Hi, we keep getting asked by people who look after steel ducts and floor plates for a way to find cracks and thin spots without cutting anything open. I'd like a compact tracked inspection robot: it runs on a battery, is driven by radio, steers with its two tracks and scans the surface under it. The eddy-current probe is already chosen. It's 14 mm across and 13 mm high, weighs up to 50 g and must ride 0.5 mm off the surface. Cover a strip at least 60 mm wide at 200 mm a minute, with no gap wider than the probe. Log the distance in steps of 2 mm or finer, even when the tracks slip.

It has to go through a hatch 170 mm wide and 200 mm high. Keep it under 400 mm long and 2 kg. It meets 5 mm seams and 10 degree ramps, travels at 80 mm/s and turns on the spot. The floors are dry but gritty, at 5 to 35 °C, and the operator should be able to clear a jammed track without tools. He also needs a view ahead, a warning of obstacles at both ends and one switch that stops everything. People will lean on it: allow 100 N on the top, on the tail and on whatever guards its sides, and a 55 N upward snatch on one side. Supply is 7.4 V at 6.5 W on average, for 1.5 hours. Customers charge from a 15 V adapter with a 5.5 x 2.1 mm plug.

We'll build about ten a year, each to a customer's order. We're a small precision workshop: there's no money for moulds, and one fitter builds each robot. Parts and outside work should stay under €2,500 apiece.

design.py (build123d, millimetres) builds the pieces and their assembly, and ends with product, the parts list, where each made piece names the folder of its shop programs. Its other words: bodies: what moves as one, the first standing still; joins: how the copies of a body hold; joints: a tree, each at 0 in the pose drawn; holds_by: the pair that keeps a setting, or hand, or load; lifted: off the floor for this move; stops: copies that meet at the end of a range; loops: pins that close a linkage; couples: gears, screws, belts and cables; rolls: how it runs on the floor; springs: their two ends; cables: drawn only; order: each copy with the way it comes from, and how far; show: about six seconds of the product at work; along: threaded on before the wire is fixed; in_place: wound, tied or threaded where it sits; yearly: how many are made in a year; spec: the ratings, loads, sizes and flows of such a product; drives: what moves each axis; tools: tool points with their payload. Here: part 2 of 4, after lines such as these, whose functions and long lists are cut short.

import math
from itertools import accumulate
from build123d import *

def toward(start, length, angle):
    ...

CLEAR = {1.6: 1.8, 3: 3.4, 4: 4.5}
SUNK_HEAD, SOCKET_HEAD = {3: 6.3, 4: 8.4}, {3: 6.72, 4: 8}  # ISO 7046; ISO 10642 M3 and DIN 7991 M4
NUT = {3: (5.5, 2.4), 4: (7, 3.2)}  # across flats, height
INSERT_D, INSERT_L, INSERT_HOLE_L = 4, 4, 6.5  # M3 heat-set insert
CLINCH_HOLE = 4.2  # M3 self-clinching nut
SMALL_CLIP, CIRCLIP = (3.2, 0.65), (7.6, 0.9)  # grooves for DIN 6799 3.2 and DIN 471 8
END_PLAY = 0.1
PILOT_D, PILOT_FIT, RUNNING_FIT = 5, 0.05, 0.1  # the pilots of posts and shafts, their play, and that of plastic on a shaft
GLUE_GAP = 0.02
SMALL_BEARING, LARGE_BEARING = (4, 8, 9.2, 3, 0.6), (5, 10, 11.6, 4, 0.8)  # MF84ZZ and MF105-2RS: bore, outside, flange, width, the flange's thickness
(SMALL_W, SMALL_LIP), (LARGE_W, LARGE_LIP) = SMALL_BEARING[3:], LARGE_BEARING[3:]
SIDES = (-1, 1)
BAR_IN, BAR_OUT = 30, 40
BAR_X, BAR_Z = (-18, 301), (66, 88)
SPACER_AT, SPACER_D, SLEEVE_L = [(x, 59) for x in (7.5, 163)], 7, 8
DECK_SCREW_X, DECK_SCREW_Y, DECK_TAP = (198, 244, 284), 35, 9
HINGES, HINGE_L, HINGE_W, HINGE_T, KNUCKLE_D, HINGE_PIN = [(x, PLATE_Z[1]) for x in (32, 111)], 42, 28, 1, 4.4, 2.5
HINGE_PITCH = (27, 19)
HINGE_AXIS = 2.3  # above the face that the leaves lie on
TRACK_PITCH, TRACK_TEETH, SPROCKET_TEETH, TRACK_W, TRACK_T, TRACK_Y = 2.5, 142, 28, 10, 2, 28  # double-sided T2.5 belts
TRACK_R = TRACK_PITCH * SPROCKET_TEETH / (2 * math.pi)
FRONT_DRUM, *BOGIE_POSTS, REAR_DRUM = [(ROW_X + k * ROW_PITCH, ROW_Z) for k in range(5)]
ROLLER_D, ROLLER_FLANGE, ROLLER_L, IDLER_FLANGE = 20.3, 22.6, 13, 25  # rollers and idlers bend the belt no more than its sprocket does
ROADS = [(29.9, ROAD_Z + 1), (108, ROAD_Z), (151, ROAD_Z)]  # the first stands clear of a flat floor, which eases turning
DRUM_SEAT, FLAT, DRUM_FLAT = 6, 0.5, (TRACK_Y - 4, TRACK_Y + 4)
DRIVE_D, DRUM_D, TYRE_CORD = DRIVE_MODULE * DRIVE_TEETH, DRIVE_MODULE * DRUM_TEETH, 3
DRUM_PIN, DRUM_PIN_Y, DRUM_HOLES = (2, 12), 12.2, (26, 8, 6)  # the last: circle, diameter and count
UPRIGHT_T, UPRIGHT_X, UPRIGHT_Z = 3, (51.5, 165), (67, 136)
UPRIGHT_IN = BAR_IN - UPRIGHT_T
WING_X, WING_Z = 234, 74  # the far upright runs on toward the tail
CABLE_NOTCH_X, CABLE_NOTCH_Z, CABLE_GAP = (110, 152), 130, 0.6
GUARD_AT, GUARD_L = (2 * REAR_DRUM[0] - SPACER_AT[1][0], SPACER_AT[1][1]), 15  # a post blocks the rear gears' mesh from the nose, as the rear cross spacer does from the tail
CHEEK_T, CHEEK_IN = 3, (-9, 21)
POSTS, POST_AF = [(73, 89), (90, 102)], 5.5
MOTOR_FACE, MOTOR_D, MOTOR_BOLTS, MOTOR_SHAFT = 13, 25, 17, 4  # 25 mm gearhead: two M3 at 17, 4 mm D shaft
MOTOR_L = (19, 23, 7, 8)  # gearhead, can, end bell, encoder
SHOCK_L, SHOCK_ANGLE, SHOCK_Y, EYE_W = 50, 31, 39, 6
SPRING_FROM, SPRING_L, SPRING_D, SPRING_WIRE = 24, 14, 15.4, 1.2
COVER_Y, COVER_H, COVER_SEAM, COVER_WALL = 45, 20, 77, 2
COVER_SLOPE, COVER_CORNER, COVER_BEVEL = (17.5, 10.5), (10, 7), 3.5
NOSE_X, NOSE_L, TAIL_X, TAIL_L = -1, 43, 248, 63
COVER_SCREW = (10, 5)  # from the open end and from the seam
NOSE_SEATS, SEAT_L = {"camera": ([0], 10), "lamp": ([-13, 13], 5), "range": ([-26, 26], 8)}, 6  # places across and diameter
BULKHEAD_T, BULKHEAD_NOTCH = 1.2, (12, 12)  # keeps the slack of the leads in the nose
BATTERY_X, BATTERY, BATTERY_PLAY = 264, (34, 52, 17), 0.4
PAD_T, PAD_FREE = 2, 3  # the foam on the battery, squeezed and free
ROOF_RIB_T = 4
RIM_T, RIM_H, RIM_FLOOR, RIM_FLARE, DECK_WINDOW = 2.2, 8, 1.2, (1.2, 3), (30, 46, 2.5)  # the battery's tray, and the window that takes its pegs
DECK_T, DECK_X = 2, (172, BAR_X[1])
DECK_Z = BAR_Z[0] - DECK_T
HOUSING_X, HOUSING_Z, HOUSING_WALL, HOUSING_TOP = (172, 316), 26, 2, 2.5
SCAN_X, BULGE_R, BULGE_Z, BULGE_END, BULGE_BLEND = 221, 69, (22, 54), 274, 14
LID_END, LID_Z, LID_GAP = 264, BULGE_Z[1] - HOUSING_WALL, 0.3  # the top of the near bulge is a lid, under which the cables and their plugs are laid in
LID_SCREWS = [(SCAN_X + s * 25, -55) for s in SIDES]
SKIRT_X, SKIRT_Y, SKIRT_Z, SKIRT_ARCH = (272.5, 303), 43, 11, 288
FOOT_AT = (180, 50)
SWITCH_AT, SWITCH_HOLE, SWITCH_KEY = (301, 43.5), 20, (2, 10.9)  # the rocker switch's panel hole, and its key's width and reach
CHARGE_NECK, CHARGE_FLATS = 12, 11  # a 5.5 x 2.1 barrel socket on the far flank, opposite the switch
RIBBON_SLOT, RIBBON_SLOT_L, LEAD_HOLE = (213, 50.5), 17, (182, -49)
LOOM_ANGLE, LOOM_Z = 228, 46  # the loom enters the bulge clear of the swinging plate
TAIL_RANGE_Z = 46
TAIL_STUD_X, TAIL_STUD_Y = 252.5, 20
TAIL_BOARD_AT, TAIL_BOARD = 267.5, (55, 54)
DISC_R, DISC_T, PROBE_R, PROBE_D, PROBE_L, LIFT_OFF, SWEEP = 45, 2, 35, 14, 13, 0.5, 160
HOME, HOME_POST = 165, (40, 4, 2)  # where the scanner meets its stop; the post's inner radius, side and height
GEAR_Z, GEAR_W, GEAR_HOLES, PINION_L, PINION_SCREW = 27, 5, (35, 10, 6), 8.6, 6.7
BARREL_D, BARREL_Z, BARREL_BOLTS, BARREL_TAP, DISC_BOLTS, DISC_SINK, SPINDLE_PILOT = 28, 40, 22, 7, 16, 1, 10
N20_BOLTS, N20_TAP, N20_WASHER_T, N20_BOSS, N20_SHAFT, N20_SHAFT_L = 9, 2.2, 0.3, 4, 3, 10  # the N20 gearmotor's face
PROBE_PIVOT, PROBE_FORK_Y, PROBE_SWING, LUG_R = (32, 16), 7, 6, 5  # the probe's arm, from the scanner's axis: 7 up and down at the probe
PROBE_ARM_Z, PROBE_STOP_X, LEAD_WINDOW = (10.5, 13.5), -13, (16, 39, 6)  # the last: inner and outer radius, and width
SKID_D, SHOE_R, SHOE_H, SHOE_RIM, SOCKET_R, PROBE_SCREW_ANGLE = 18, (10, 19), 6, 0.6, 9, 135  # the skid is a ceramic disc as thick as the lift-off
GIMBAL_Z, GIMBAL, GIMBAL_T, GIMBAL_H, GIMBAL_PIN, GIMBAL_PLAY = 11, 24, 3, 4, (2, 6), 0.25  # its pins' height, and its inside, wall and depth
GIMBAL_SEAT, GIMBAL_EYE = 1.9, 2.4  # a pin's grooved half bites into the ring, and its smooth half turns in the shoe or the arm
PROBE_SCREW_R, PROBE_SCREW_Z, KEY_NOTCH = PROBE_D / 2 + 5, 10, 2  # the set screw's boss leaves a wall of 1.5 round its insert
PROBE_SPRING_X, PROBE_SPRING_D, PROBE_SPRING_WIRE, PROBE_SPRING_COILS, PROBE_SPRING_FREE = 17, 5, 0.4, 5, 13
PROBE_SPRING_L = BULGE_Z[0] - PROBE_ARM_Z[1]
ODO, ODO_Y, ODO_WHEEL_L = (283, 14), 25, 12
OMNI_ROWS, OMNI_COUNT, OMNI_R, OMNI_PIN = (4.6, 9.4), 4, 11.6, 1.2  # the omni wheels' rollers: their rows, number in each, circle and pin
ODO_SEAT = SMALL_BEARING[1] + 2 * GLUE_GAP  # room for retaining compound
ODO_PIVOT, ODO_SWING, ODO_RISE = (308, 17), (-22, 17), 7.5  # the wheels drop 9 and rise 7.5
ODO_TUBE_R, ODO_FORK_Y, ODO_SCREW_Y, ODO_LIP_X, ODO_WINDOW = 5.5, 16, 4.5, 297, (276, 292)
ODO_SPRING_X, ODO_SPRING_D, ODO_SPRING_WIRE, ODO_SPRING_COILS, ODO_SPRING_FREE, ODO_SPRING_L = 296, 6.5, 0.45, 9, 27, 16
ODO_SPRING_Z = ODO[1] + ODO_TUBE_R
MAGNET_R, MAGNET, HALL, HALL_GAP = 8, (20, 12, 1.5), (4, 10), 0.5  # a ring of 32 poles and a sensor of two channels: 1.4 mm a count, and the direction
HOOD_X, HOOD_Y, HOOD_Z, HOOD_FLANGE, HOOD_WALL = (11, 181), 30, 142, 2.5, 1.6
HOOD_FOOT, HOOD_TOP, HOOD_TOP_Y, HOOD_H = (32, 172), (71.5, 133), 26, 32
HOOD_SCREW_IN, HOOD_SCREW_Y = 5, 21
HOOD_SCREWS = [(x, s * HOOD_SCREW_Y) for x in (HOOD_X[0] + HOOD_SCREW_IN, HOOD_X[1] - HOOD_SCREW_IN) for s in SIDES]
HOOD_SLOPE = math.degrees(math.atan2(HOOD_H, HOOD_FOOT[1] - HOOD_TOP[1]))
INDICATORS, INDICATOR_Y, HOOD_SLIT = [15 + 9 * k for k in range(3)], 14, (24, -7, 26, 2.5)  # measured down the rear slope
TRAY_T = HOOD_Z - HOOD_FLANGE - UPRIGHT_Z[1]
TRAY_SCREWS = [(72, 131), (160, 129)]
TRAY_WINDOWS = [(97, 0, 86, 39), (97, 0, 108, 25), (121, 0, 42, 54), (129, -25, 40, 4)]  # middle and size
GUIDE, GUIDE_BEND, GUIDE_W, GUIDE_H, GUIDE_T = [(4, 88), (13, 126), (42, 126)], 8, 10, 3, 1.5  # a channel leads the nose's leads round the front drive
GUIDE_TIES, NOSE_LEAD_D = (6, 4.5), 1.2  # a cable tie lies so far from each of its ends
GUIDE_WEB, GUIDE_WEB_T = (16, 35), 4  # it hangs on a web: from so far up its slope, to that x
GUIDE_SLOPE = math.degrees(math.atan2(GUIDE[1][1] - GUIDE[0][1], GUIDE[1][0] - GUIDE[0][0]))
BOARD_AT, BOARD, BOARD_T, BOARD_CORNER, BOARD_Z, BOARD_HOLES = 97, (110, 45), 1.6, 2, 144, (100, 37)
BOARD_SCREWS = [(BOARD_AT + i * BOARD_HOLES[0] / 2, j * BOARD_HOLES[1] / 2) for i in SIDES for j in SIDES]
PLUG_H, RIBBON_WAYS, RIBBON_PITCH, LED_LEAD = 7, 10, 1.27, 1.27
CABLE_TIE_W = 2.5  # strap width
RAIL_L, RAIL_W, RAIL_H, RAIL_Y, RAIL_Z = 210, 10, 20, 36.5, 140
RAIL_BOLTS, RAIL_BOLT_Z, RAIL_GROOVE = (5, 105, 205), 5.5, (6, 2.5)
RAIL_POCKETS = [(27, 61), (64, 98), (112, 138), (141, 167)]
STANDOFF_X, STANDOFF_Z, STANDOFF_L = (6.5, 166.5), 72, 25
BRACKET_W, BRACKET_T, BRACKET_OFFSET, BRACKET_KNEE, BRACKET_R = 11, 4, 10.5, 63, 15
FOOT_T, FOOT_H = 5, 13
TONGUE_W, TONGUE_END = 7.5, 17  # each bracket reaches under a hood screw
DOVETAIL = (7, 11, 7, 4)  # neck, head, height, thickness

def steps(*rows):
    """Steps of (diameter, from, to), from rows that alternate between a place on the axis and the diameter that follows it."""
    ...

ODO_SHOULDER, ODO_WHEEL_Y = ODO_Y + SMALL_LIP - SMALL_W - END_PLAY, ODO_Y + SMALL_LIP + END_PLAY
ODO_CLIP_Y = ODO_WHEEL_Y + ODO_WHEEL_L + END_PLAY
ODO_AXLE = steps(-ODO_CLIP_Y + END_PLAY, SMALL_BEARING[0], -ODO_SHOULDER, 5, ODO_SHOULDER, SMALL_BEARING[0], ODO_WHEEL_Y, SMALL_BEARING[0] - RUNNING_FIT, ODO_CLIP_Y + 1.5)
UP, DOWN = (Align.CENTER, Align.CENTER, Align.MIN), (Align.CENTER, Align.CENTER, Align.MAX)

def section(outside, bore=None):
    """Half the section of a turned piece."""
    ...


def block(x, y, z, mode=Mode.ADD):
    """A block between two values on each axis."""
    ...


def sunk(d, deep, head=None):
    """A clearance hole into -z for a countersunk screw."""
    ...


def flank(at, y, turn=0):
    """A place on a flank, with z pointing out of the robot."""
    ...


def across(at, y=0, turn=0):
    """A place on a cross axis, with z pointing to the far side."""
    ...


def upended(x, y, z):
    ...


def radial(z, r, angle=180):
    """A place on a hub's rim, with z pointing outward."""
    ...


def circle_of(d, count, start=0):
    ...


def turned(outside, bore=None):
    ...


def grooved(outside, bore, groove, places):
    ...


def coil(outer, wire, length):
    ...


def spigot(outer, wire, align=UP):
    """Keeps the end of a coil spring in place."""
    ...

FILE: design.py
def make_scanner_disc():
    (x, z), under = PROBE_PIVOT, PROBE_PIVOT[1] - BULGE_Z[0]
    with BuildPart() as disc:
        Cylinder(DISC_R, DISC_T, align=UP)
        Cylinder(12.5, GEAR_Z - BULGE_Z[0], align=UP)
        with BuildSketch(Plane.XZ):  # the probe's arm hangs on this block
            with Locations((x, under)):
                Circle(LUG_R)
                Rectangle(2 * LUG_R, -under, align=(Align.CENTER, Align.MIN))
        extrude(amount=PROBE_FORK_Y, both=True)
        with Locations(*[flank((x, under), s * PROBE_FORK_Y) for s in SIDES]):
            Cylinder(INSERT_D / 2, INSERT_HOLE_L - 0.5, align=DOWN, mode=Mode.SUBTRACT)
        with Locations((PROBE_SPRING_X, 0, 0)):
            spigot(PROBE_SPRING_D, PROBE_SPRING_WIRE, DOWN)
        r, side, high = HOME_POST
        block((-side / 2, side / 2), (-r - side, -r), (0, DISC_T + high))  # meets the housing's lug when the scanner seeks its zero
        block((-LEAD_WINDOW[1], -LEAD_WINDOW[0]), (-LEAD_WINDOW[2] / 2, LEAD_WINDOW[2] / 2), (0, DISC_T), Mode.SUBTRACT)  # the probe's lead rises into this window
        Hole(SPINDLE_PILOT / 2 + 0.1)
        with Locations(*[upended(*at, 0) for at in circle_of(DISC_BOLTS, 3)]):
            CounterBoreHole(CLEAR[3] / 2, 3.1, DISC_SINK)
    return disc.part


def make_probe_arm():
    """Its two prongs carry the shoe's gimbal."""
    (x, z), (z0, z1), wide, swing = PROBE_PIVOT, PROBE_ARM_Z, PROBE_FORK_Y + SLEEVE_L - 0.3, math.radians(PROBE_SWING)
    inner, root = GIMBAL / 2 + GIMBAL_T + GIMBAL_PLAY, SHOE_R[1] + 1.5 - PROBE_R
    outer, stop_top = inner + GIMBAL_T, z + (BULGE_Z[0] - z - (x - PROBE_STOP_X) * math.sin(swing)) / math.cos(swing)
    with BuildPart() as arm:
        with BuildSketch(Plane.XY.offset(z0)):
            half = [(root, outer), (root + 4, outer), (root + 14, 6), (PROBE_SPRING_X - 5, 6), (x - 10, wide), (x, wide)]
            Polygon(*[(u, -v) for u, v in half], *half[::-1], align=None)
            with Locations((x, 0)):
                Rectangle(2 * LUG_R + 2, 2 * PROBE_FORK_Y + 0.6, mode=Mode.SUBTRACT)
        extrude(amount=z1 - z0)
        for s in SIDES:  # the lugs turn on 6 mm sleeves; their heels meet the disc when the robot is lifted, and the pads when the shoe is at its highest
            with BuildSketch(Plane.XZ.offset(s * (PROBE_FORK_Y + SLEEVE_L / 2))):
                Polygon((x - 10, z0), (x + 3, z0), (x + 10, z + 2), (x + 10, z + LUG_R), (x - 3, z + LUG_R), (x - 10, z1), align=None)
            extrude(amount=SLEEVE_L / 2 - 0.3, both=True)
            block((-PROBE_R - GIMBAL / 2, root + 4), (s * inner, s * outer), (GIMBAL_Z - GIMBAL_H / 2, z1))
            block((PROBE_STOP_X, PROBE_STOP_X + 2.5), (s * (inner - 4), s * inner), (z1, stop_top))
        with Locations(across(PROBE_PIVOT)):
            Hole(3.2)
        with Locations(across((-PROBE_R, GIMBAL_Z))):
            Hole(GIMBAL_EYE / 2)
        with Locations((PROBE_SPRING_X, 0, z1)):
            spigot(PROBE_SPRING_D, PROBE_SPRING_WIRE)
    return arm.part


def make_probe_gimbal():
    """Lets the shoe lie flat on the work at any height of the arm."""
    with BuildPart() as ring:
        with BuildSketch():
            RectangleRounded(GIMBAL + 2 * GIMBAL_T, GIMBAL + 2 * GIMBAL_T, 2 * GIMBAL_T)
            RectangleRounded(GIMBAL, GIMBAL, GIMBAL_T, mode=Mode.SUBTRACT)
        extrude(amount=GIMBAL_H / 2, both=True)
        with Locations(radial(0, 0), radial(0, 0, 90)):
            Hole(GIMBAL_SEAT / 2)
        with BuildSketch(Plane(radial(PROBE_SCREW_Z - GIMBAL_Z, 0, PROBE_SCREW_ANGLE))):  # a key reaches the probe's set screw through this notch
            SlotCenterPoint((GIMBAL_H / 2, 0), (0, 0), KEY_NOTCH)
        extrude(amount=GIMBAL, mode=Mode.SUBTRACT)
    return ring.part


def make_probe_shoe():
    """The probe stands on the skid that is glued into its sole, and so keeps its lift-off; the cone lifts it over whatever passes under the bogie plates."""
    (sole, rim), top, reach = SHOE_R, LIFT_OFF + PROBE_L, GIMBAL / 2 - GIMBAL_PLAY
    with BuildPart() as shoe:
        with BuildSketch(Plane.XZ):
            Polygon((0, LIFT_OFF / 2), (sole, LIFT_OFF / 2), (rim, SHOE_H), (rim, SHOE_H + SHOE_RIM), (rim - 2, SHOE_H + SHOE_RIM), (SOCKET_R + 2, SHOE_H / 2), (SOCKET_R, SHOE_H / 2), (SOCKET_R, top), (0, top), align=None)
        revolve(axis=Axis.Z)
        block((-reach, reach), (-2.5, 2.5), (SHOE_H / 2, top))  # bosses for the gimbal's pins
        with Locations(Location((0, 0, SHOE_H / 2), (0, 0, PROBE_SCREW_ANGLE))):  # boss for the set screw's insert
            Box(PROBE_SCREW_R, 7, top - SHOE_H / 2, align=(Align.MIN, Align.CENTER, Align.MIN))
        with Locations(radial(PROBE_SCREW_Z, PROBE_SCREW_R, PROBE_SCREW_ANGLE)):
            CounterBoreHole(CLEAR[3] / 2, INSERT_D / 2, INSERT_L, PROBE_D / 2)
        with Locations(radial(GIMBAL_Z, 0)):
            Hole(GIMBAL_EYE / 2)
        with Locations((0, 0, top)):
            CounterSinkHole(PROBE_D / 2 + 0.15, PROBE_D / 2 + 0.5, counter_sink_angle=90)
        Cylinder(SKID_D / 2 + 0.1, LIFT_OFF, align=UP, mode=Mode.SUBTRACT)
    return shoe.part


def make_probe_spring():
    return coil(PROBE_SPRING_D, PROBE_SPRING_WIRE, PROBE_SPRING_L)


def make_odometer_axle():
    return grooved(ODO_AXLE, None, SMALL_CLIP, [ODO_CLIP_Y])


def make_odometer_block():
    """A sprung arm round the wheels' axle: it keeps them on the floor from 9 below the tracks' line to 7.5 above it."""
    x, z = ODO_PIVOT[0] - ODO[0], ODO_PIVOT[1] - ODO[1]
    with BuildPart() as arm:
        Cylinder(ODO_TUBE_R, 2 * ODO_Y, rotation=(90, 0, 0))
        for s in SIDES:
            with BuildSketch(Plane.XZ.offset(s * (ODO_FORK_Y + SLEEVE_L / 2))):
                SlotCenterPoint((x / 2, z / 2), (x, z), 2 * LUG_R)
                with Locations((x, z)):
                    Circle(3.2, mode=Mode.SUBTRACT)  # turns on a 6 mm sleeve
            extrude(amount=SLEEVE_L / 2 - 0.3, both=True)
        block((0, x - LUG_R - 2), (-ODO_FORK_Y - 1, ODO_FORK_Y + 1), (z, ODO_TUBE_R))  # this bridge seats the spring, and hangs on the bracket's lip
        with Locations((ODO_SPRING_X - ODO[0], 0, ODO_TUBE_R)):
            spigot(ODO_SPRING_D, ODO_SPRING_WIRE)
        with BuildSketch(Plane.XZ.offset(ODO_Y)):
            SlotCenterPoint((0, MAGNET_R / 2), (0, MAGNET_R), HALL[0] + 3.5)
        extrude(amount=-HALL[1])
        with Locations(flank((0, MAGNET_R), -ODO_Y)):
            Cylinder(HALL[0] / 2 + 0.15, HALL[1], align=DOWN, mode=Mode.SUBTRACT)
        with Locations(*[flank((0, 0), s * ODO_Y) for s in SIDES]):
            CounterBoreHole(3.3, ODO_SEAT / 2, SMALL_W)
    return arm.part


def make_odometer_bracket():
    (x, z), slope = ODO_PIVOT, math.tan(math.radians(-ODO_SWING[0]))
    with BuildPart() as bracket:
        with BuildSketch(Plane.XZ):  # the underside rises toward the tail, to clear the foot of a slope
            lip = [(u, z - (x - u) * slope) for u in (x - LUG_R, ODO_LIP_X)]  # the arm hangs on it when the robot is lifted
            Polygon((ODO_LIP_X, SKIRT_Z), (x - LUG_R, SKIRT_Z), (x + LUG_R, SKIRT_Z + 2.5), (x + LUG_R, HOUSING_Z), (x - LUG_R, HOUSING_Z), *lip, align=None)
        extrude(amount=ODO_FORK_Y, both=True)
        with Locations(*[upended(*at, SKIRT_Z) for at in ODO_EARS]):
            CounterBoreHole(CLEAR[3] / 2, 3.2, HOUSING_Z - SKIRT_Z - 3)
        with Locations(*[flank(ODO_PIVOT, s * ODO_FORK_Y) for s in SIDES]):
            Cylinder(INSERT_D / 2, INSERT_HOLE_L, align=DOWN, mode=Mode.SUBTRACT)
    return bracket.part


def make_odometer_spring():
    return coil(ODO_SPRING_D, ODO_SPRING_WIRE, ODO_SPRING_L)


# ---------------------------------------------------------------- covers


def cover_body(length, wall=0):
    """The faceted shape that both end covers share, from the open end at x = 0; with a wall, the room inside it."""
    l, h, y = length - wall, COVER_H - wall, COVER_Y - wall
    with BuildPart() as body:
        with BuildSketch(Plane.XZ):
            Polygon((0, 0), (l, 0), (l, h - COVER_SLOPE[1] + wall / 4), (l - COVER_SLOPE[0] + 0.7 * wall, h), (0, h), align=None)
        extrude(amount=y, both=True)
        chamfer([e for e in body.edges() if abs(e.center().Y) > y - 0.01 and e.center().Z > h - COVER_SLOPE[1] / 2 - 0.01], COVER_BEVEL - wall / 2)
        with BuildSketch():
            for s in SIDES:
                Polygon(*[(l - COVER_CORNER[0], s * y), (l, s * (y - COVER_CORNER[1])), (l, s * y)][::s], align=None)
        extrude(amount=h, mode=Mode.SUBTRACT)
    return body.part


def cover(length, pad_l):
    with BuildPart() as shell:
        add(cover_body(length))
        fillet([e for e in shell.edges() if e.center().Z > 0.01 and e.center().X > 0.01], 0.8)
        add(cover_body(length, COVER_WALL), mode=Mode.SUBTRACT)
        for s in SIDES:  # pads bear on the side bar's flank and top
            block((0, pad_l), (s * BAR_OUT, s * (COVER_Y - 1)), (0, COVER_H - COVER_BEVEL))
            block((0, 3), (s * BAR_IN, s * (BAR_OUT + 1)), (BAR_Z[1] - COVER_SEAM, COVER_H - 1))
        with Locations(*[flank(COVER_SCREW, s * COVER_Y) for s in SIDES]):
            add(sunk(4, COVER_Y - BAR_OUT), mode=Mode.SUBTRACT)
    return shell.part


def make_nose_shell():
    with BuildPart() as shell:
        add(cover(NOSE_L, 17))
        block((0, BULKHEAD_T), (1 - BAR_IN, BAR_IN - 1), (0, COVER_H - 1))
        block((0, BULKHEAD_T), (-BULKHEAD_NOTCH[0] / 2, BULKHEAD_NOTCH[0] / 2), (0, BULKHEAD_NOTCH[1]), Mode.SUBTRACT)
        block((NOSE_L - SEAT_L, NOSE_L - 1), (-33, 33), (0, 7))  # seats for camera, lamps and range sensors
        for places, d in NOSE_SEATS.values():
            with Locations(*[Location((NOSE_L, y, 0), (0, 90, 0)) for y in places]):
                Cylinder(d / 2 + 0.05, SEAT_L, align=DOWN, mode=Mode.SUBTRACT)
    return shell.part


def make_tail_cover():
    pad_top, bar_top = BAR_Z[0] + RIM_FLOOR + BATTERY[2] + PAD_T - COVER_SEAM, BAR_Z[1] - COVER_SEAM
    start, end = BATTERY_X - TAIL_X + 2, TAIL_L - COVER_SLOPE[0] - ROOF_RIB_T
    with BuildPart() as shell:
        add(cover(TAIL_L, 17))
        for x in (start, (start + end) / 2, end):  # ribs stand on the side bars, lead a load on the roof past the battery, and squeeze the foam on it
            block((x, x + ROOF_RIB_T), (-BAR_OUT - 1, BAR_OUT + 1), (bar_top, COVER_H - 1))
            block((x, x + ROOF_RIB_T), (1 - BAR_IN, BAR_IN - 1), (pad_top, COVER_H - 1))
    return shell.part


def make_battery_tray():
    (long, wide), (flare, flare_h), (window_l, window_w, peg_r) = (size + 2 * BATTERY_PLAY for size in BATTERY[:2]), RIM_FLARE, DECK_WINDOW
    with BuildPart() as tray:
        with BuildSketch():
            RectangleRounded(long + 2 * RIM_T, wide + 2 * RIM_T, 2)
        extrude(amount=RIM_H)
        block((-long / 2, long / 2), (-wide / 2, wide / 2), (RIM_FLOOR, RIM_H), Mode.SUBTRACT)
        for z, more in ((RIM_H - flare_h, 0), (RIM_H, 2 * flare)):  # lead-in
            with BuildSketch(Plane.XY.offset(z)):
                Rectangle(long + more, wide + more)
        loft(mode=Mode.SUBTRACT)
        with GridLocations(window_l - 2 * peg_r, window_w - 2 * peg_r, 2, 2):
            Cylinder(peg_r - 0.2, DECK_T - 0.2, align=DOWN)
    return tray.part


def housing_plan(wall):
    """The outline of the bulge where it blends into the flanks; with a wall, the room inside."""
    with BuildSketch() as plan:
        with Locations((SCAN_X, 0)):
            Circle(BULGE_R - wall)
        with Locations((sum(HOUSING_X) / 2, 0)):
            Rectangle(HOUSING_X[1] - HOUSING_X[0] - 2 * wall, 2 * (COVER_Y - wall))
            Rectangle(HOUSING_X[1] - HOUSING_X[0] - 2 * wall, 3 * BULGE_R, mode=Mode.INTERSECT)
        fillet([v for v in plan.vertices() if SCAN_X < v.X < SCAN_X + BULGE_R], BULGE_BLEND + wall)
    return plan.sketch


def housing_body(wall):
    with BuildPart() as body:
        extrude(Plane.XY.offset(BULGE_Z[0] + wall) * housing_plan(wall), BULGE_Z[1] - BULGE_Z[0] - 2 * wall)
        if not wall:
            chamfer(body.edges().group_by(Axis.Z)[-1], 1)
        with BuildSketch(Plane.XZ):  # the underside steps up behind the bulge
            Polygon((BULGE_END - 4 - wall / 2, BULGE_Z[0] + wall), (HOUSING_X[1], BULGE_Z[0] + wall), (HOUSING_X[1], HOUSING_Z + wall), (BULGE_END - wall / 2, HOUSING_Z + wall), align=None)
        extrude(amount=BULGE_R, both=True, mode=Mode.SUBTRACT)
        block((HOUSING_X[0] + wall, HOUSING_X[1] - wall), (wall - COVER_Y, COVER_Y - wall), (HOUSING_Z + wall, DECK_Z - HOUSING_TOP * bool(wall)))
    return body.part


def loom_hole(deep=0):
    """A place on the axis of the loom's hole, with z pointing out."""
    return hung(0) * radial(LOOM_Z, BULGE_R - deep, LOOM_ANGLE)


def make_tail_housing():
    floor = HOUSING_Z + HOUSING_WALL
    with BuildPart() as housing:
        add(housing_body(0))
        fillet(housing.edges().group_by(Axis.Z)[-1].filter_by(Axis.X), 2)
        with Locations(*[(FOOT_AT[0], s * FOOT_AT[1], BULGE_Z[0] + 1) for s in SIDES]):
            Cylinder(4.5, 3.5, align=DOWN)
        with BuildSketch(Plane.XZ):  # spats over the odometer wheels
            with BuildLine():
                toe = Polyline((SKIRT_ARCH, HOUSING_Z), (SKIRT_X[1], HOUSING_Z), (SKIRT_X[1], SKIRT_Z), (SKIRT_X[0], SKIRT_Z))
                RadiusArc(toe @ 1, toe @ 0, -30)
            make_face()
        extrude(amount=SKIRT_Y, both=True)
        block((SKIRT_X[0], SKIRT_X[1] - HOUSING_WALL), (HOUSING_WALL - SKIRT_Y, SKIRT_Y - HOUSING_WALL), (SKIRT_Z, HOUSING_Z - 3), Mode.SUBTRACT)
        block((BULGE_END, SKIRT_X[1] - HOUSING_WALL), (HOUSING_WALL - SKIRT_Y, SKIRT_Y - HOUSING_WALL), (SKIRT_Z, HOUSING_Z), Mode.SUBTRACT)
        block((SKIRT_X[1] - HOUSING_WALL, SKIRT_X[1]), (-ODO_FORK_Y - SLEEVE_L - 1, ODO_FORK_Y + SLEEVE_L + 1), (SKIRT_Z, HOUSING_Z), Mode.SUBTRACT)  # the odometer's arm passes
        add(housing_body(HOUSING_WALL), mode=Mode.SUBTRACT)
        block((HOUSING_X[0], LID_END), (-BULGE_R, -COVER_Y), (LID_Z, BULGE_Z[1]), Mode.SUBTRACT)
        with BuildSketch(Plane.XY.offset(DECK_Z)):  # the deck closes this window
            with Locations((sum(DECK_X) / 2, 0)):
                RectangleRounded(DECK_X[1] - DECK_X[0] - 8, 2 * BAR_IN - 2, 5)
            with Locations(*[(x, s * DECK_SCREW_Y) for x in DECK_SCREW_X for s in SIDES]):
                Circle(CLEAR[3] / 2)
        extrude(amount=-HOUSING_TOP, mode=Mode.SUBTRACT)
        with BuildSketch(Plane.XY.offset(floor)):  # openings for the scanner disc, the wheels and their arm
            with Locations((SCAN_X, 0)):
                Circle(DISC_R + 1)
            with Locations(*[(ODO[0], s * (ODO_WHEEL_Y + ODO_WHEEL_L / 2 + 1)) for s in SIDES]):
                RectangleRounded(2 * ODO[1] + 3, ODO_WHEEL_L + 3, 2)
            with Locations((sum(ODO_WINDOW) / 2, 0)):
                Rectangle(ODO_WINDOW[1] - ODO_WINDOW[0], 2 * BAR_IN)
            with Locations(*LID_SCREWS):
                Circle(CLEAR[3] / 2)
        extrude(amount=BULGE_Z[0] - floor, mode=Mode.SUBTRACT)
        stop, seat = ODO[1] + ODO_TUBE_R + ODO_RISE, ODO_SPRING_Z + ODO_SPRING_L
        block((ODO_WINDOW[0] - 1.5, HOUSING_X[1] - 1), (-6.5, 6.5), (stop, stop + 3.5))  # this beam stops the odometer's arm
        for places, r, top in (([(ODO_SPRING_X, 0)], 6.5, seat + HOUSING_WALL), (ODO_EARS, 4.5, HOUSING_Z + INSERT_HOLE_L + 1.5)):
            with Locations(*[(*at, stop) for at in places]):
                Cylinder(r, top - stop, align=UP)
        with Locations((ODO_SPRING_X, 0, HOUSING_Z)):  # the spring's seat
            Cone(5, ODO_SPRING_D / 2 + 0.3, seat - HOUSING_Z, align=UP, mode=Mode.SUBTRACT)
        with Locations(*[(*at, HOUSING_Z) for at in ODO_EARS]):
            Cylinder(INSERT_D / 2, INSERT_HOLE_L, align=UP, mode=Mode.SUBTRACT)
        (r, side, _), dead, disc_top = HOME_POST, math.radians(180 - HOME), BULGE_Z[0] + DISC_T
        with Locations(hung(floor, GEAR_TURN)):  # the scanner's stop reaches over the disc
            for start, under in ((r - 3, disc_top + 0.5), (DISC_R + 2.5, disc_top - 1)):
                with Locations((0, start, 0)):
                    Box(2 * r * math.sin(dead) - side * math.cos(dead), DISC_R + 9 - start, floor - under, align=(Align.CENTER, Align.MIN, Align.MAX))
        with Locations(Location((HOUSING_X[1], 0, TAIL_RANGE_Z), (0, 90, 0))):  # seat of the tail's range sensor
            Cylinder(6.5, SEAT_L, align=DOWN)
            Cylinder(NOSE_SEATS["range"][1] / 2 + 0.05, SEAT_L, align=DOWN, mode=Mode.SUBTRACT)
        with Locations(flank(SWITCH_AT, -COVER_Y)):
            Cylinder(SWITCH_HOLE / 2, 3 * HOUSING_WALL, mode=Mode.SUBTRACT)
            Box(SWITCH_KEY[1] + 0.2, SWITCH_KEY[0] + 0.4, 3 * HOUSING_WALL, align=(Align.MIN, Align.CENTER, Align.CENTER), mode=Mode.SUBTRACT)
        with BuildSketch(Plane.XZ.offset(-COVER_Y)):  # the charging socket's hole, with its flats
            with Locations(SWITCH_AT):
                Circle(CHARGE_NECK / 2 + 0.15)
                Rectangle(2 * CHARGE_NECK, CHARGE_FLATS + 0.3, mode=Mode.INTERSECT)
        extrude(amount=HOUSING_WALL, mode=Mode.SUBTRACT)
        with BuildSketch(Plane.XZ.offset(BULGE_R)):  # the ribbon's notch is open to the lid
            with Locations((RIBBON_SLOT[0], RIBBON_SLOT[1] - 1.25)):
                RectangleRounded(RIBBON_SLOT_L, 6, 1.2, align=(Align.CENTER, Align.MIN))
        extrude(amount=-3 * HOUSING_WALL, mode=Mode.SUBTRACT)
        with Locations(loom_hole()):  # the loom's wires drop in through a slit
            Cylinder(3, 3 * HOUSING_WALL, mode=Mode.SUBTRACT)
            Box(LID_Z - LOOM_Z, 2, 3 * HOUSING_WALL, align=(Align.MAX, Align.CENTER, Align.CENTER), mode=Mode.SUBTRACT)
    return housing.part


def make_bulge_lid():
    edge, floor = -COVER_Y - LID_GAP, BULGE_Z[0] + HOUSING_WALL
    with BuildPart() as lid:
        add(housing_body(0))
        block((HOUSING_X[0], LID_END - LID_GAP), (-BULGE_R, edge), (LID_Z, BULGE_Z[1]), Mode.INTERSECT)
        with BuildSketch(Plane.XY.offset(LID_Z)):  # a lip inside the wall locates it
            with Locations((SCAN_X, 0)):
                Circle(BULGE_R - HOUSING_WALL - LID_GAP)
                Circle(BULGE_R - 2 * HOUSING_WALL, mode=Mode.SUBTRACT)
            with Locations((SCAN_X, LEAD_HOLE[1] - 4)):
                Rectangle(2 * BULGE_R, BULGE_R, align=(Align.CENTER, Align.MAX), mode=Mode.INTERSECT)
            with Locations((RIBBON_SLOT[0], 0)):
                Rectangle(RIBBON_SLOT_L + 2, 2 * BULGE_R, mode=Mode.SUBTRACT)
        extrude(amount=-2)
        with Locations(*[(*at, floor) for at in LID_SCREWS]):  # pillars for its screws
            Cylinder(3.8, LID_Z - floor, align=UP)
            Cylinder(INSERT_D / 2, INSERT_HOLE_L + 1, align=UP, mode=Mode.SUBTRACT)
        with BuildSketch(Plane.XY.offset(LID_Z)):  # notch for the probe's lead
            SlotCenterPoint((LEAD_HOLE[0], edge), LEAD_HOLE, 4)
        extrude(amount=HOUSING_WALL, mode=Mode.SUBTRACT)
    return lid.part


def rear_slope(down, y, deep=0):
    """A place on the hood's rear slope, with z pointing out."""
    return Location((HOOD_TOP[1], 0, HOOD_Z + HOOD_H), (0, HOOD_SLOPE, 0)) * Location((down, y, -deep))


def hood_body(wall):
    lean = wall * math.hypot(1, (HOOD_FOOT[1] - HOOD_TOP[1]) / HOOD_H)
    with BuildPart() as body:
        for z, (x0, x1), y, inset in ((HOOD_Z, HOOD_FOOT, HOOD_Y, lean), (HOOD_Z + HOOD_H - wall, HOOD_TOP, HOOD_TOP_Y, wall / 3)):
            with BuildSketch(Plane.XY.offset(z)):
                with Locations(((x0 + x1) / 2, 0)):
                    Rectangle(x1 - x0 - 2 * inset, 2 * (y - wall))
        loft()
    return body.part


def make_hood():
    with BuildPart() as hood:
        add(hood_body(0))
        fillet(hood.edges().group_by(Axis.Z)[-1], 1)
        block(HOOD_X, (-HOOD_Y, HOOD_Y), (HOOD_Z - HOOD_FLANGE, HOOD_Z))
        room = hood_body(HOOD_WALL)
        add(room, mode=Mode.SUBTRACT)
        extrude(room.faces().sort_by(Axis.Z)[0], HOOD_FLANGE, mode=Mode.SUBTRACT)
        with Locations(*[(x, y, HOOD_Z) for x, y in HOOD_SCREWS]):
            add(sunk(3, HOOD_FLANGE), mode=Mode.SUBTRACT)
        with Locations(*[rear_slope(down, INDICATOR_Y) for down in INDICATORS]):
            Cylinder(2.55, 3 * HOOD_WALL, mode=Mode.SUBTRACT)  # 5 mm lamps
        with BuildSketch(Plane(rear_slope(*HOOD_SLIT[:2]))):
            SlotOverall(*HOOD_SLIT[2:])  # vent
        extrude(amount=-1.5 * HOOD_WALL, mode=Mode.SUBTRACT)
    return hood.part


def on_guide(end, run):
    """A place on the guide's floor, so far from its lower (0) or upper (1) end, with x along the leads and z out of the channel."""
    slope = 0 if end else GUIDE_SLOPE
    x, z = toward(GUIDE[-end], -run if end else run, slope)
    return Location((x, 0, z), (0, -slope, 0))

def make_tray():
    z0, z1 = UPRIGHT_Z[1], UPRIGHT_Z[1] + TRAY_T
    with BuildPart() as tray:
        block(HOOD_X, (-HOOD_Y, HOOD_Y), (z0, z1))
        with BuildSketch(Plane.XY.offset(z0)):  # the plugs come up through this window, and their cables then lie beside the board
            for x, y, long, wide in TRAY_WINDOWS:
                with Locations((x, y)):
                    RectangleRounded(long, wide, 1.5)
        extrude(amount=TRAY_T, mode=Mode.SUBTRACT)
        with BuildSketch(Plane.YZ.offset(CABLE_NOTCH_X[0])):  # the edge that they turn round is bevelled
            Polygon((-UPRIGHT_IN - 1.2, z0), (-UPRIGHT_IN, z0), (-UPRIGHT_IN, z0 + 1.5), align=None)
        extrude(amount=CABLE_NOTCH_X[1] - CABLE_NOTCH_X[0] - 4, mode=Mode.SUBTRACT)
        for x, z in TRAY_SCREWS:  # lugs between the uprights
            for s in SIDES:
                block((x - 4.5, x + 4.5), (s * (UPRIGHT_IN - 8), s * UPRIGHT_IN), (z - 4.5, z1))
                with Locations(flank((x, z), s * UPRIGHT_IN)):
                    Cylinder(INSERT_D / 2, INSERT_HOLE_L, align=DOWN, mode=Mode.SUBTRACT)
        for x, y in HOOD_SCREWS:  # seats for the brackets' tongues
            s, inboard = math.copysign(1, y), math.copysign(1, BOARD_AT - x)
            block((x - inboard * HOOD_SCREW_IN, x + inboard * 9), (s * (TONGUE_END - 4), s * HOOD_Y), (z0 - TRAY_T, z0))
            block((x - TONGUE_W / 2 - 0.25, x + TONGUE_W / 2 + 0.25), (s * (TONGUE_END - 0.4), s * HOOD_Y), (z0, z1), Mode.SUBTRACT)
        block((UPRIGHT_X[1], WING_X), (UPRIGHT_IN - 0.3, BAR_IN), (WING_Z, z0), Mode.SUBTRACT)  # the far upright runs on under the tray
        with BuildLine(Plane.XZ) as way:  # the guide for the nose's leads
            FilletPolyline(*GUIDE, radius=GUIDE_BEND)
        with BuildSketch(Plane(on_guide(0, 0) * Location(Plane.YZ))):
            with Locations((0, -GUIDE_T)):
                Rectangle(GUIDE_W + 2 * GUIDE_T, GUIDE_H + GUIDE_T, align=(Align.CENTER, Align.MIN))
            Rectangle(GUIDE_W, GUIDE_H, align=(Align.CENTER, Align.MIN), mode=Mode.SUBTRACT)
        sweep(path=way.wire())
        with BuildSketch(Plane.XZ.offset(-GUIDE_W / 2)):
            foot, end = toward(GUIDE[0], GUIDE_WEB[0], GUIDE_SLOPE), GUIDE_WEB[1]
            Polygon(foot, (end, GUIDE[1][1] - GUIDE_T), (end, z0), (HOOD_X[0], z0), align=None)
        extrude(amount=-GUIDE_WEB_T)
        with Locations(*[on_guide(end, run) for end, run in enumerate(GUIDE_TIES)]):
            Box(CABLE_TIE_W + 0.6, 2 * GUIDE_W, GUIDE_H, align=UP, mode=Mode.SUBTRACT)
        for places, top in ((HOOD_SCREWS, z0), (BOARD_SCREWS, BOARD_Z)):  # bosses for inserts
            with Locations(*[(x, y, top) for x, y in places]):
                Cylinder(4, INSERT_HOLE_L + 1.5, align=DOWN)
                Cylinder(INSERT_D / 2, INSERT_HOLE_L, align=DOWN, mode=Mode.SUBTRACT)
    return tray.part


# ---------------------------------------------------------------- guard rails


def dovetail(play=0):
    neck, head, high, _ = DOVETAIL
    return Face(Wire.make_polygon([(-neck / 2 - play, 0, 0), (neck / 2 + play, 0, 0), (head / 2 + play, 0, high), (-head / 2 - play, 0, high)]))


def rail_half(side):
    """One of the two strips that clamp the brackets' dovetails between them."""
    w, (groove, deep) = RAIL_W / 2, RAIL_GROOVE
    with BuildPart() as strip:
        with BuildSketch(Plane.YZ):
            points = [(0, 0), (w, 0), (w, RAIL_H - 0.6), (w - 0.6, RAIL_H), (groove / 2, RAIL_H), (groove / 2 - 1, RAIL_H - deep), (0, RAIL_H - deep)]
            Polygon(*[(side * y, z) for y, z in points][::side], align=None)
        extrude(amount=RAIL_L)
        for x in STANDOFF_X:
            extrude(Pos(x + BRACKET_OFFSET, 0, 0) * dovetail(0.15), DOVETAIL[3] / 2, dir=(0, side, 0), mode=Mode.SUBTRACT)
        for x0, x1 in RAIL_POCKETS:
            block((x0, x1), (0, side * (w - 1.8)), (2, RAIL_H - deep - 2), Mode.SUBTRACT)
        places = [flank((x, RAIL_BOLT_Z), side * w) for x in RAIL_BOLTS]
        if side > 0:
            with Locations(*places):
                add(sunk(3, w), mode=Mode.SUBTRACT)
        else:
            with Locations(*places):
                Hole(CLEAR[3] / 2)
            with BuildSketch(*[Plane(place) for place in places]):
                RegularPolygon(NUT[3][0] / 2 + 0.1, 6, major_radius=False)
            extrude(amount=-NUT[3][1], mode=Mode.SUBTRACT)
    return strip.part


def make_rail_nut_half():
    return rail_half(-1)


def make_rail_screw_half():
    return rail_half(1)


def make_far_bracket():
    foot_in = BAR_OUT + STANDOFF_L
    foot_out, under, ankle = foot_in + FOOT_T, RAIL_Z - BRACKET_T, STANDOFF_Z + FOOT_H / 2
    with BuildPart() as bracket:
        with BuildSketch(Plane.YZ.offset(BRACKET_OFFSET)) as leg:
            Polygon((foot_in, ankle), (foot_out, ankle), (BRACKET_KNEE + 1, RAIL_Z), (RAIL_Y - RAIL_W / 2, RAIL_Z), (RAIL_Y - RAIL_W / 2, under), (BRACKET_KNEE + 1 - BRACKET_T, under), align=None)
            knee = [v for v in leg.vertices() if v.X > RAIL_Y and v.Y > ankle + 1]
            fillet(max(knee, key=lambda v: v.Y), BRACKET_R)
            fillet(leg.vertices().sort_by_distance(min(knee, key=lambda v: v.Y))[0], BRACKET_R - BRACKET_T)
        extrude(amount=BRACKET_W / 2, both=True)
        with BuildSketch(Plane.XZ.offset(-foot_out)) as foot:
            with Locations((-5.5, STANDOFF_Z)):
                Rectangle(BRACKET_OFFSET + BRACKET_W / 2 + 5.5, FOOT_H, align=(Align.MIN, Align.CENTER))
            fillet([v for v in foot.vertices() if v.X < 0 or v.Y < STANDOFF_Z], 2.5)
            with Locations((BRACKET_OFFSET, STANDOFF_Z)):
                Circle(CLEAR[3] / 2, mode=Mode.SUBTRACT)
        extrude(amount=FOOT_T)
        extrude(Pos(BRACKET_OFFSET, RAIL_Y - DOVETAIL[3] / 2, RAIL_Z) * dovetail(), DOVETAIL[3], dir=(0, 1, 0))
        screw_x = HOOD_SCREWS[0][0] - STANDOFF_X[0]
        block((screw_x - TONGUE_W / 2, screw_x + TONGUE_W / 2), (TONGUE_END, RAIL_Y), (under, under + TRAY_T))
        with Locations((screw_x, HOOD_SCREW_Y, RAIL_Z)):
            Hole(CLEAR[3] / 2, 2 * BRACKET_T)
        with Locations(flank((0, STANDOFF_Z), foot_out)):
            add(sunk(4, FOOT_T), mode=Mode.SUBTRACT)
        with Locations((BRACKET_OFFSET, RAIL_Y + 11, RAIL_Z)):
            Hole(1.5, 2 * BRACKET_T)
    return bracket.part


def make_near_bracket():
    with BuildPart() as bracket:
        add(make_far_bracket())
        mirror(about=Plane.XZ, mode=Mode.REPLACE)
    return bracket.part


# ---------------------------------------------------------------- boards


def board(size, holes):
    with BuildPart() as pcb:
        with BuildSketch():
            RectangleRounded(*size, BOARD_CORNER)
            with Locations(*holes):
                Circle(1.6, mode=Mode.SUBTRACT)
        extrude(amount=BOARD_T)
    return pcb.part


MAIN_BOARD_HOLES = [(x - BOARD_AT, y) for x, y in BOARD_SCREWS]
TAIL_BOARD_HOLES = [(TAIL_STUD_X - TAIL_BOARD_AT, s * TAIL_STUD_Y) for s in SIDES]


def make_main_board():
    return board(BOARD, MAIN_BOARD_HOLES)


def make_tail_board():
    return board(TAIL_BOARD, TAIL_BOARD_HOLES)


# ---------------------------------------------------------------- bought parts


def hexagon(across_flats, z0, z1, mode=Mode.ADD):
    add(Solid.extrude(Face(Wire.make_polygon([(x, y, z0) for x, y in circle_of(across_flats / math.cos(math.pi / 6), 6)])), (0, 0, z1 - z0)), mode=mode)


def make_cap_screw(d, length):
    head, key = {1.6: (3, 1.5), 3: (5.5, 2.5), 4: (7, 3)}[d]
    with BuildPart() as screw:
        revolve(section(steps(-length, d, 0, head, d)), Axis.Z)
        hexagon(key, 0.45 * d, d, Mode.SUBTRACT)
    return screw.part


def make_button_screw(length, flange=0):
    with BuildPart() as screw:
        Cylinder(2.85, 1.65, align=UP)
        fillet(screw.edges().sort_by(Axis.Z)[-1], 1.4)
        if flange:
            Cylinder(flange / 2, 0.7, align=UP)
        Cylinder(1.5, length, align=DOWN)
        hexagon(2, 0.6, 2, Mode.SUBTRACT)
    return screw.part


def make_sunk_screw(d, length):
    with BuildPart() as screw:
        Cone(d / 2, SUNK_HEAD[d] / 2, (SUNK_HEAD[d] - d) / 2, align=DOWN)
        Cylinder(d / 2, length, align=DOWN)
        with PolarLocations(0, 2, angular_range=180):  # cross recess
            Box(1.1 * d, 0.22 * d, 0.3 * d, align=DOWN, mode=Mode.SUBTRACT)
    return screw.part


def make_sunk_socket_screw(d, length):
    with BuildPart() as screw:
        Cone(d / 2, SOCKET_HEAD[d] / 2, (SOCKET_HEAD[d] - d) / 2, align=DOWN)
        revolve(section(steps(-length, d, 0)), Axis.Z)
        hexagon({3: 2, 4: 2.5}[d], -1.3, 0, Mode.SUBTRACT)
    return screw.part


def make_set_screw(d, length):
    with BuildPart() as screw:
        revolve(section(steps(-length, d, 0)), Axis.Z)
        hexagon({2: 0.9, 3: 1.5}[d], -d / 2, 0, Mode.SUBTRACT)
    return screw.part


def make_spring_pin():
    d, length = DRUM_PIN
    with BuildPart() as pin:
        revolve(section(steps(-length / 2, d, length / 2)), Axis.Z)
        Hole(d / 2 - 0.4)
        block((-0.12, 0.12), (0, d), (-length, length), Mode.SUBTRACT)
    return pin.part


def make_nut(d, nylon=0):
    with BuildPart() as nut:
        hexagon(NUT[d][0], 0, NUT[d][1])
        Cylinder(NUT[d][0] / 2 - 0.2, NUT[d][1] + nylon, align=UP)
        Hole(d / 2)
    return nut.part


def make_clinch_nut():
    with BuildPart() as nut:
        Cylinder(3.15, 1.5, align=UP)
        Cylinder(CLINCH_HOLE / 2, 0.9, align=DOWN)
        Hole(1.5)
    return nut.part


def make_ring(outside, bore, z0, z1):
    with BuildPart() as ring:
        with Locations((0, 0, z0)):
            Cylinder(outside / 2, z1 - z0, align=UP)
            Hole(bore / 2)
    return ring.part


def make_clip(groove, outside, thick):
    with BuildPart() as clip:
        Cylinder(outside / 2, thick, align=UP)
        Hole(groove / 2)
        block((0, outside), (-0.42 * groove, 0.42 * groove), (0, thick), Mode.SUBTRACT)
    return clip.part


def make_circlip():
    r = CIRCLIP[0] / 2
    with BuildPart() as clip:
        with BuildSketch():
            with Locations((0, 0.3)):
                Circle(r + 1.2)
            with Locations((0, -0.6 * r)):  # lugs for the pliers
                Rectangle(6.6, 2 * r, align=(Align.CENTER, Align.MAX))
            Circle(r + 3.2, mode=Mode.INTERSECT)
            Circle(r, mode=Mode.SUBTRACT)
            Rectangle(1.8, 3 * r, align=(Align.CENTER, Align.MAX), mode=Mode.SUBTRACT)
            with Locations(*[(s * 2.1, -5.4) for s in SIDES]):
                Circle(0.6, mode=Mode.SUBTRACT)
        extrude(amount=0.8)
    return clip.part


def make_o_ring(outside):
    with BuildPart() as ring:
        Torus((outside - TYRE_CORD) / 2, TYRE_CORD / 2)
    return ring.part


OMNI_HALF = ODO[1] * math.sin(math.pi / (2 * OMNI_COUNT))  # half a roller's length: the two rows close the circle between them
OMNI_PLACES = [Location((0, 0, z), (0, 0, (k + row / 2) * 360 / OMNI_COUNT)) * Location((OMNI_R, 0, 0), (90, 0, 0)) for row, z in enumerate(OMNI_ROWS) for k in range(OMNI_COUNT)]


def make_omni_hub():
    with BuildPart() as hub:
        revolve(section(steps(0, 5.2, HALL_GAP, MAGNET[1] - 0.1, HALL_GAP + MAGNET[2], 2 * ODO[1] - 1, ODO_WHEEL_L)), Axis.Z)
        with Locations(*OMNI_PLACES):
            Box(5.4, 5.2, 2 * (OMNI_HALF + END_PLAY), mode=Mode.SUBTRACT)
            Cylinder(OMNI_PIN / 2, 2 * OMNI_HALF + 1)
        Hole((SMALL_BEARING[0] + GLUE_GAP) / 2)
    return hub.part


def make_omni_roller():
    end, bore = math.sqrt(ODO[1] ** 2 - OMNI_HALF**2) - OMNI_R, (OMNI_PIN + RUNNING_FIT) / 2
    with BuildPart() as roller:
        with BuildSketch(Plane.XZ):
            with BuildLine():
                tread = ThreePointArc((end, -OMNI_HALF), (ODO[1] - OMNI_R, 0), (end, OMNI_HALF))
                Polyline(tread @ 1, (bore, OMNI_HALF), (bore, -OMNI_HALF), tread @ 0)
            make_face()
        revolve(axis=Axis.Z)
    return roller.part


def make_outer_ring(size):
    """A flanged bearing's outer ring with its balls; the flange's bearing face is z = 0."""
    bore, outside, flange, width, lip = size
    with BuildPart() as ring:
        revolve(section(steps(-lip, flange, 0, outside, width - lip)), Axis.Z)
        Hole(bore / 2 + 0.75)
        with Locations((0, 0, width - lip), upended(0, 0, -lip)):
            Cylinder(outside / 2 - 0.7, 0.3, align=DOWN, mode=Mode.SUBTRACT)
    return ring.part


def make_inner_ring(size):
    bore, _, _, width, lip = size
    return turned(steps(-lip, bore + 1.44, width - lip), steps(-lip, bore, width - lip))


def make_standoff():
    with BuildPart() as standoff:
        hexagon(NUT[4][0], 0, STANDOFF_L)
        Cylinder(2, 8, align=DOWN)
        with Locations((0, 0, STANDOFF_L)):
            Hole(2, 10)
    return standoff.part


def make_post():
    with BuildPart() as post:
        hexagon(POST_AF, *CHEEK_IN)
        with Locations((0, 0, CHEEK_IN[1]), upended(0, 0, CHEEK_IN[0])):
            Hole(1.5, 8)
    return post.part


def make_guard_post():
    with BuildPart() as post:
        hexagon(POST_AF, 0, GUARD_L)
        Hole(1.5)
    return post.part


def make_leaf(side):
    """Half a hinge, with its knuckle: side is 1 for the upper leaf, and -1 for the lower one, which has the pin."""
    with BuildPart() as leaf:
        with BuildSketch():
            RectangleRounded(HINGE_L, HINGE_W, 2.5)
            with GridLocations(*HINGE_PITCH, 2, 2):
                Circle(CLEAR[3] / 2, mode=Mode.SUBTRACT)
        extrude(amount=HINGE_T)
        block((-HINGE_L, HINGE_L), (0, -side * HINGE_W), (0, HINGE_T), Mode.SUBTRACT)
        block((-side * END_PLAY, side * HINGE_L), (0, side * (HINGE_AXIS + END_PLAY)), (0, HINGE_T), Mode.SUBTRACT)
        with Locations((-side * (HINGE_L / 4 + END_PLAY / 2), 0, HINGE_AXIS)):
            Cylinder(KNUCKLE_D / 2, HINGE_L / 2 - END_PLAY, rotation=(0, 90, 0))
        with Locations((0, 0, HINGE_AXIS)):
            Cylinder(HINGE_PIN / 2 + 0.05 * (side > 0), HINGE_L, rotation=(0, 90, 0), mode=Mode.SUBTRACT if side > 0 else Mode.ADD)
    return leaf.part


def belt_path(wheels):
    """A belt round wheels of the sprocket's pitch radius, listed anticlockwise. Gives the point s along and h outside it, from the top of the first wheel, and its length."""
    legs, normal = [], 90
    for a, b in zip(wheels, wheels[1:] + wheels[:1]):
        wrap = (math.degrees(math.atan2(b[1] - a[1], b[0] - a[0])) - 90 - normal) % 360
        legs.append((a, normal, wrap, math.dist(a, b)))
        normal += wrap

    def point(s, h):
        for centre, start, wrap, run in legs:
            arc = TRACK_R * math.radians(wrap)
            if s < arc:
                return toward(centre, TRACK_R + h, start + math.degrees(s / TRACK_R))
            if s < arc + run:
                return toward(toward(centre, TRACK_R + h, start + wrap), s - arc, start + wrap + 90)
            s -= arc + run

    return point, 2 * math.pi * TRACK_R + sum(run for *_, run in legs)


# Every wheel lies inside the loop, so the belt is never bent backwards; six teeth of each sprocket bear
ON_TRACK, TRACK_L = belt_path([FRONT_DRUM, *ROADS, REAR_DRUM])
TOOTH_PLACES = [k * TRACK_L / TRACK_TEETH for k in range(TRACK_TEETH)]


def make_track():
    face = lambda foot, tip: Wire.make_polygon([ON_TRACK(s + u, h) for s in TOOTH_PLACES for u, h in ((-0.75, foot), (-0.5, tip), (0.5, tip), (0.75, foot))])
    with BuildPart() as belt:
        extrude(Face(face(0.3, TRACK_T / 2), [face(-0.23, 0.03 - TRACK_T / 2)]), TRACK_W / 2, dir=(0, 0, 1), both=True)
    return belt.part


def make_sprocket():
    d, mouth, floor, deep = 2 * TRACK_R - 0.5, 1.9, 1.2, 0.8  # T2.5
    with BuildPart() as pulley:
        revolve(section(steps(0, IDLER_FLANGE, 1, d, ROLLER_L - 1, IDLER_FLANGE, ROLLER_L), steps(0, DRUM_SEAT, ROLLER_L)), Axis.Z)
        with BuildSketch(Plane.XY.offset(1)):
            with PolarLocations(d / 2, SPROCKET_TEETH):
                Polygon((-deep, -floor / 2), (0.1, -mouth / 2), (0.1, mouth / 2), (-deep, floor / 2), align=None)
        extrude(amount=ROLLER_L - 2, mode=Mode.SUBTRACT)
        with Locations(radial(ROLLER_L / 2, 0)):
            Cylinder(1.5, d, align=UP, mode=Mode.SUBTRACT)
    return pulley.part


MOTOR_STEPS = [-z for z in accumulate(MOTOR_L)]
ENCODER_SOCKET = (10, 16.3), (-2.5, 6.5), (MOTOR_STEPS[3] - 2, MOTOR_STEPS[3] + 1)


def make_drive_motor():
    """Gearhead and can; the face is z = 0."""
    with BuildPart() as motor:
        revolve(section(steps(MOTOR_STEPS[1], 24.4, MOTOR_STEPS[0], MOTOR_D, 0, 7, 2.5)), Axis.Z)
        with Locations((0, 0, 2.5)):
            Hole(MOTOR_SHAFT / 2 + 0.03, 8.5)
        with Locations(*circle_of(MOTOR_BOLTS, 2)):
            Hole(1.5, 5)
        with Locations(*[radial(MOTOR_STEPS[1] + z, 12.2, 240) for z in (6, 13)]):  # cooling holes
            Cylinder(2.2, 3, mode=Mode.SUBTRACT)
    return motor.part


def make_end_bell():
    return turned(steps(MOTOR_STEPS[2], 23.5, MOTOR_STEPS[1]))


def make_encoder():
    end = MOTOR_STEPS[3]
    with BuildPart() as encoder:
        revolve(section(steps(end, 24.5, MOTOR_STEPS[2])), Axis.Z)
        with BuildSketch(Plane.XY.offset(end)):  # raised lid over the sensors
            Circle(12)
            with Locations((-1, 0)):
                Rectangle(11, 30, mode=Mode.INTERSECT)
        extrude(amount=-3)
        block((4.5, 12), (-3, 7), (end - 2, end))
        block(*ENCODER_SOCKET)
        block((-2, 1), (-12.5, -11), (end + 2, end + 5), Mode.SUBTRACT)
    return encoder.part


def make_encoder_plug():
    end = MOTOR_STEPS[3]
    with BuildPart() as plug:
        block((12.5, 27), (-4, 8), (end - 3, end + 2.5))
        fillet(plug.edges(), 0.6)
        block(*ENCODER_SOCKET[:2], (end - 1.98, end + 0.98), Mode.SUBTRACT)
        block((20, 27), (-5, -3), (end - 4, end + 3), Mode.SUBTRACT)  # grip
    return plug.part


def d_shaft(d, z0, z1, flat_from):
    with BuildPart() as shaft:
        revolve(section(steps(z0, d, z1)), Axis.Z)
        block((-d, FLAT - d / 2), (-d, d), (flat_from, z1), Mode.SUBTRACT)
    return shaft.part


def make_motor_shaft():
    return d_shaft(MOTOR_SHAFT, -5.9, 12, 4)


def make_scanner_motor():
    with BuildPart() as motor:
        Box(10, 12, 9, align=DOWN)
        with BuildSketch():
            Circle(6)
            Rectangle(10, 12, mode=Mode.INTERSECT)
        extrude(amount=-26)
        block((-5, 5), (-6, 6), (-27, -26))  # encoder board
        Cylinder(3.8, 32, align=DOWN)
        Cylinder(N20_BOSS / 2, 0.8, align=UP)
        with Locations((0, 0, 0.8)):
            Hole(N20_SHAFT / 2 + 0.03, 5.4)
        with Locations(*circle_of(N20_BOLTS, 2, 90)):
            Hole(0.8, N20_TAP)
    return motor.part


def make_scanner_motor_shaft():
    return d_shaft(N20_SHAFT, -4.5, N20_SHAFT_L, 1)


def eye(bore):
    """A shock's eye round the y axis."""
    with Locations(Location((0, 0, 0), (90, 0, 0))):
        Cylinder(bore / 2 + 1.7, EYE_W)
        Cylinder(bore / 2, 3 * EYE_W, mode=Mode.SUBTRACT)


def make_shock_cap():
    with BuildPart() as cap:
        with Locations((0, 0, 4.8)):
            Cone(4, 7.6, 3, align=UP)
        revolve(section(steps(7.8, 15.2, 15)), Axis.Z)
        block((-3, 3), (-EYE_W / 2, EYE_W / 2), (0, 6))
        eye(6)
        with Locations((0, 0, 15)):
            Hole(6.25, 5)
    return cap.part


def make_shock_body():
    return turned(steps(10, 12.5, 31), steps(10, 10, 28, 3.06, 31))


def make_shock_collar():
    with BuildPart() as collar:
        revolve(section(steps(SPRING_FROM - 3, 16, SPRING_FROM), steps(SPRING_FROM - 3, 12.5, SPRING_FROM)), Axis.Z)
        with PolarLocations(8.2, 18):  # finger grip
            Hole(0.55)
    return collar.part


def make_shock_rod():
    return turned(steps(24.5, 9.9, 26.5, 3, SHOCK_L - 5))


def make_shock_seat():
    z = SPRING_FROM + SPRING_L
    return turned(steps(z - 1.5, 12.6, z, 15.6, z + 1.5, 9, z + 3), steps(z - 1.5, 3, z + 3))


def make_shock_end():
    z = SPRING_FROM + SPRING_L + 3 - SHOCK_L
    with BuildPart() as end:
        revolve(section(steps(z, EYE_W - 0.2, 0)), Axis.Z)
        eye(4)
        with Locations(upended(0, 0, z)):
            Hole(1.5, -z - 5)
    return end.part


def make_switch():
    r = SWITCH_HOLE / 2 - 0.1
    with BuildPart() as switch:
        Cylinder(11.5, 2, align=UP)
        fillet(switch.edges().sort_by(Axis.Z)[-1], 1.2)
        Cylinder(r, 14, align=DOWN)
        block((0, SWITCH_KEY[1]), (-SWITCH_KEY[0] / 2, SWITCH_KEY[0] / 2), (-6, 0))
        with BuildSketch(Plane.YZ):  # sprung wings behind the panel
            Polygon((-r - 0.7, -HOUSING_WALL), (1 - r, -13), (r - 1, -13), (r + 0.7, -HOUSING_WALL), align=None)
        extrude(amount=2, both=True)
        with BuildSketch(Plane.XY.offset(1)):
            Circle(8.2)
        extrude(amount=5)
        with Locations(Location((0, 0, 3.6), (0, -9, 0))):  # the rocker, pressed on
            Box(24, 24, 6, align=UP, mode=Mode.SUBTRACT)
        with Locations((4.5, 0, 6)):
            Hole(1.4, 3)
        with GridLocations(1, 5, 1, 3):
            Box(4.8, 0.8, 22, align=DOWN)
    return switch.part


def make_switch_lens():
    return turned(steps(3, 2.8, 4.7))


def make_led():
    with BuildPart() as led:
        Cylinder(2.5, 5.5, align=UP)
        fillet(led.edges().sort_by(Axis.Z)[-1], 2.4)
        Cylinder(2.9, 1, align=DOWN)
        with GridLocations(1, 2 * LED_LEAD, 1, 2):
            Box(0.5, 0.5, 4, align=DOWN)
    return led.part


def make_camera():
    with BuildPart() as camera:
        revolve(section(steps(-13, 14, -SEAT_L, NOSE_SEATS["camera"][1], 0)), Axis.Z)
        block((-10, 10), (-10, 10), (-15, -13))
        Hole(3, 0.8)
    return camera.part


def make_range_sensor():
    with BuildPart() as sensor:
        revolve(section(steps(-18, NOSE_SEATS["range"][1], -SEAT_L - 2, 10, -SEAT_L, NOSE_SEATS["range"][1], 0)), Axis.Z)
        Hole(2.8, 0.5)
    return sensor.part


def make_battery():
    with BuildPart() as battery:
        Box(*BATTERY, align=UP)
        fillet(battery.edges(), 1.5)
    return battery.part


def make_slab(*size):
    with BuildPart() as slab:
        Box(*size, align=UP)
    return slab.part


def make_edge_strip():
    """Sits on the cable notch's edge and squeezes the cables against the tray."""
    x = (CABLE_NOTCH_X[0] + 2.5, CABLE_NOTCH_X[1] - 2.5)
    with BuildPart() as strip:
        block(x, (-BAR_IN - 1, 1 - UPRIGHT_IN), (CABLE_NOTCH_Z - 3, UPRIGHT_Z[1] - CABLE_GAP))
        fillet(strip.edges().filter_by(Axis.X).group_by(Axis.Z)[-1], 2)
        block(x, (0.1 - BAR_IN, -0.1 - UPRIGHT_IN), (CABLE_NOTCH_Z - 3, CABLE_NOTCH_Z), Mode.SUBTRACT)
    return strip.part
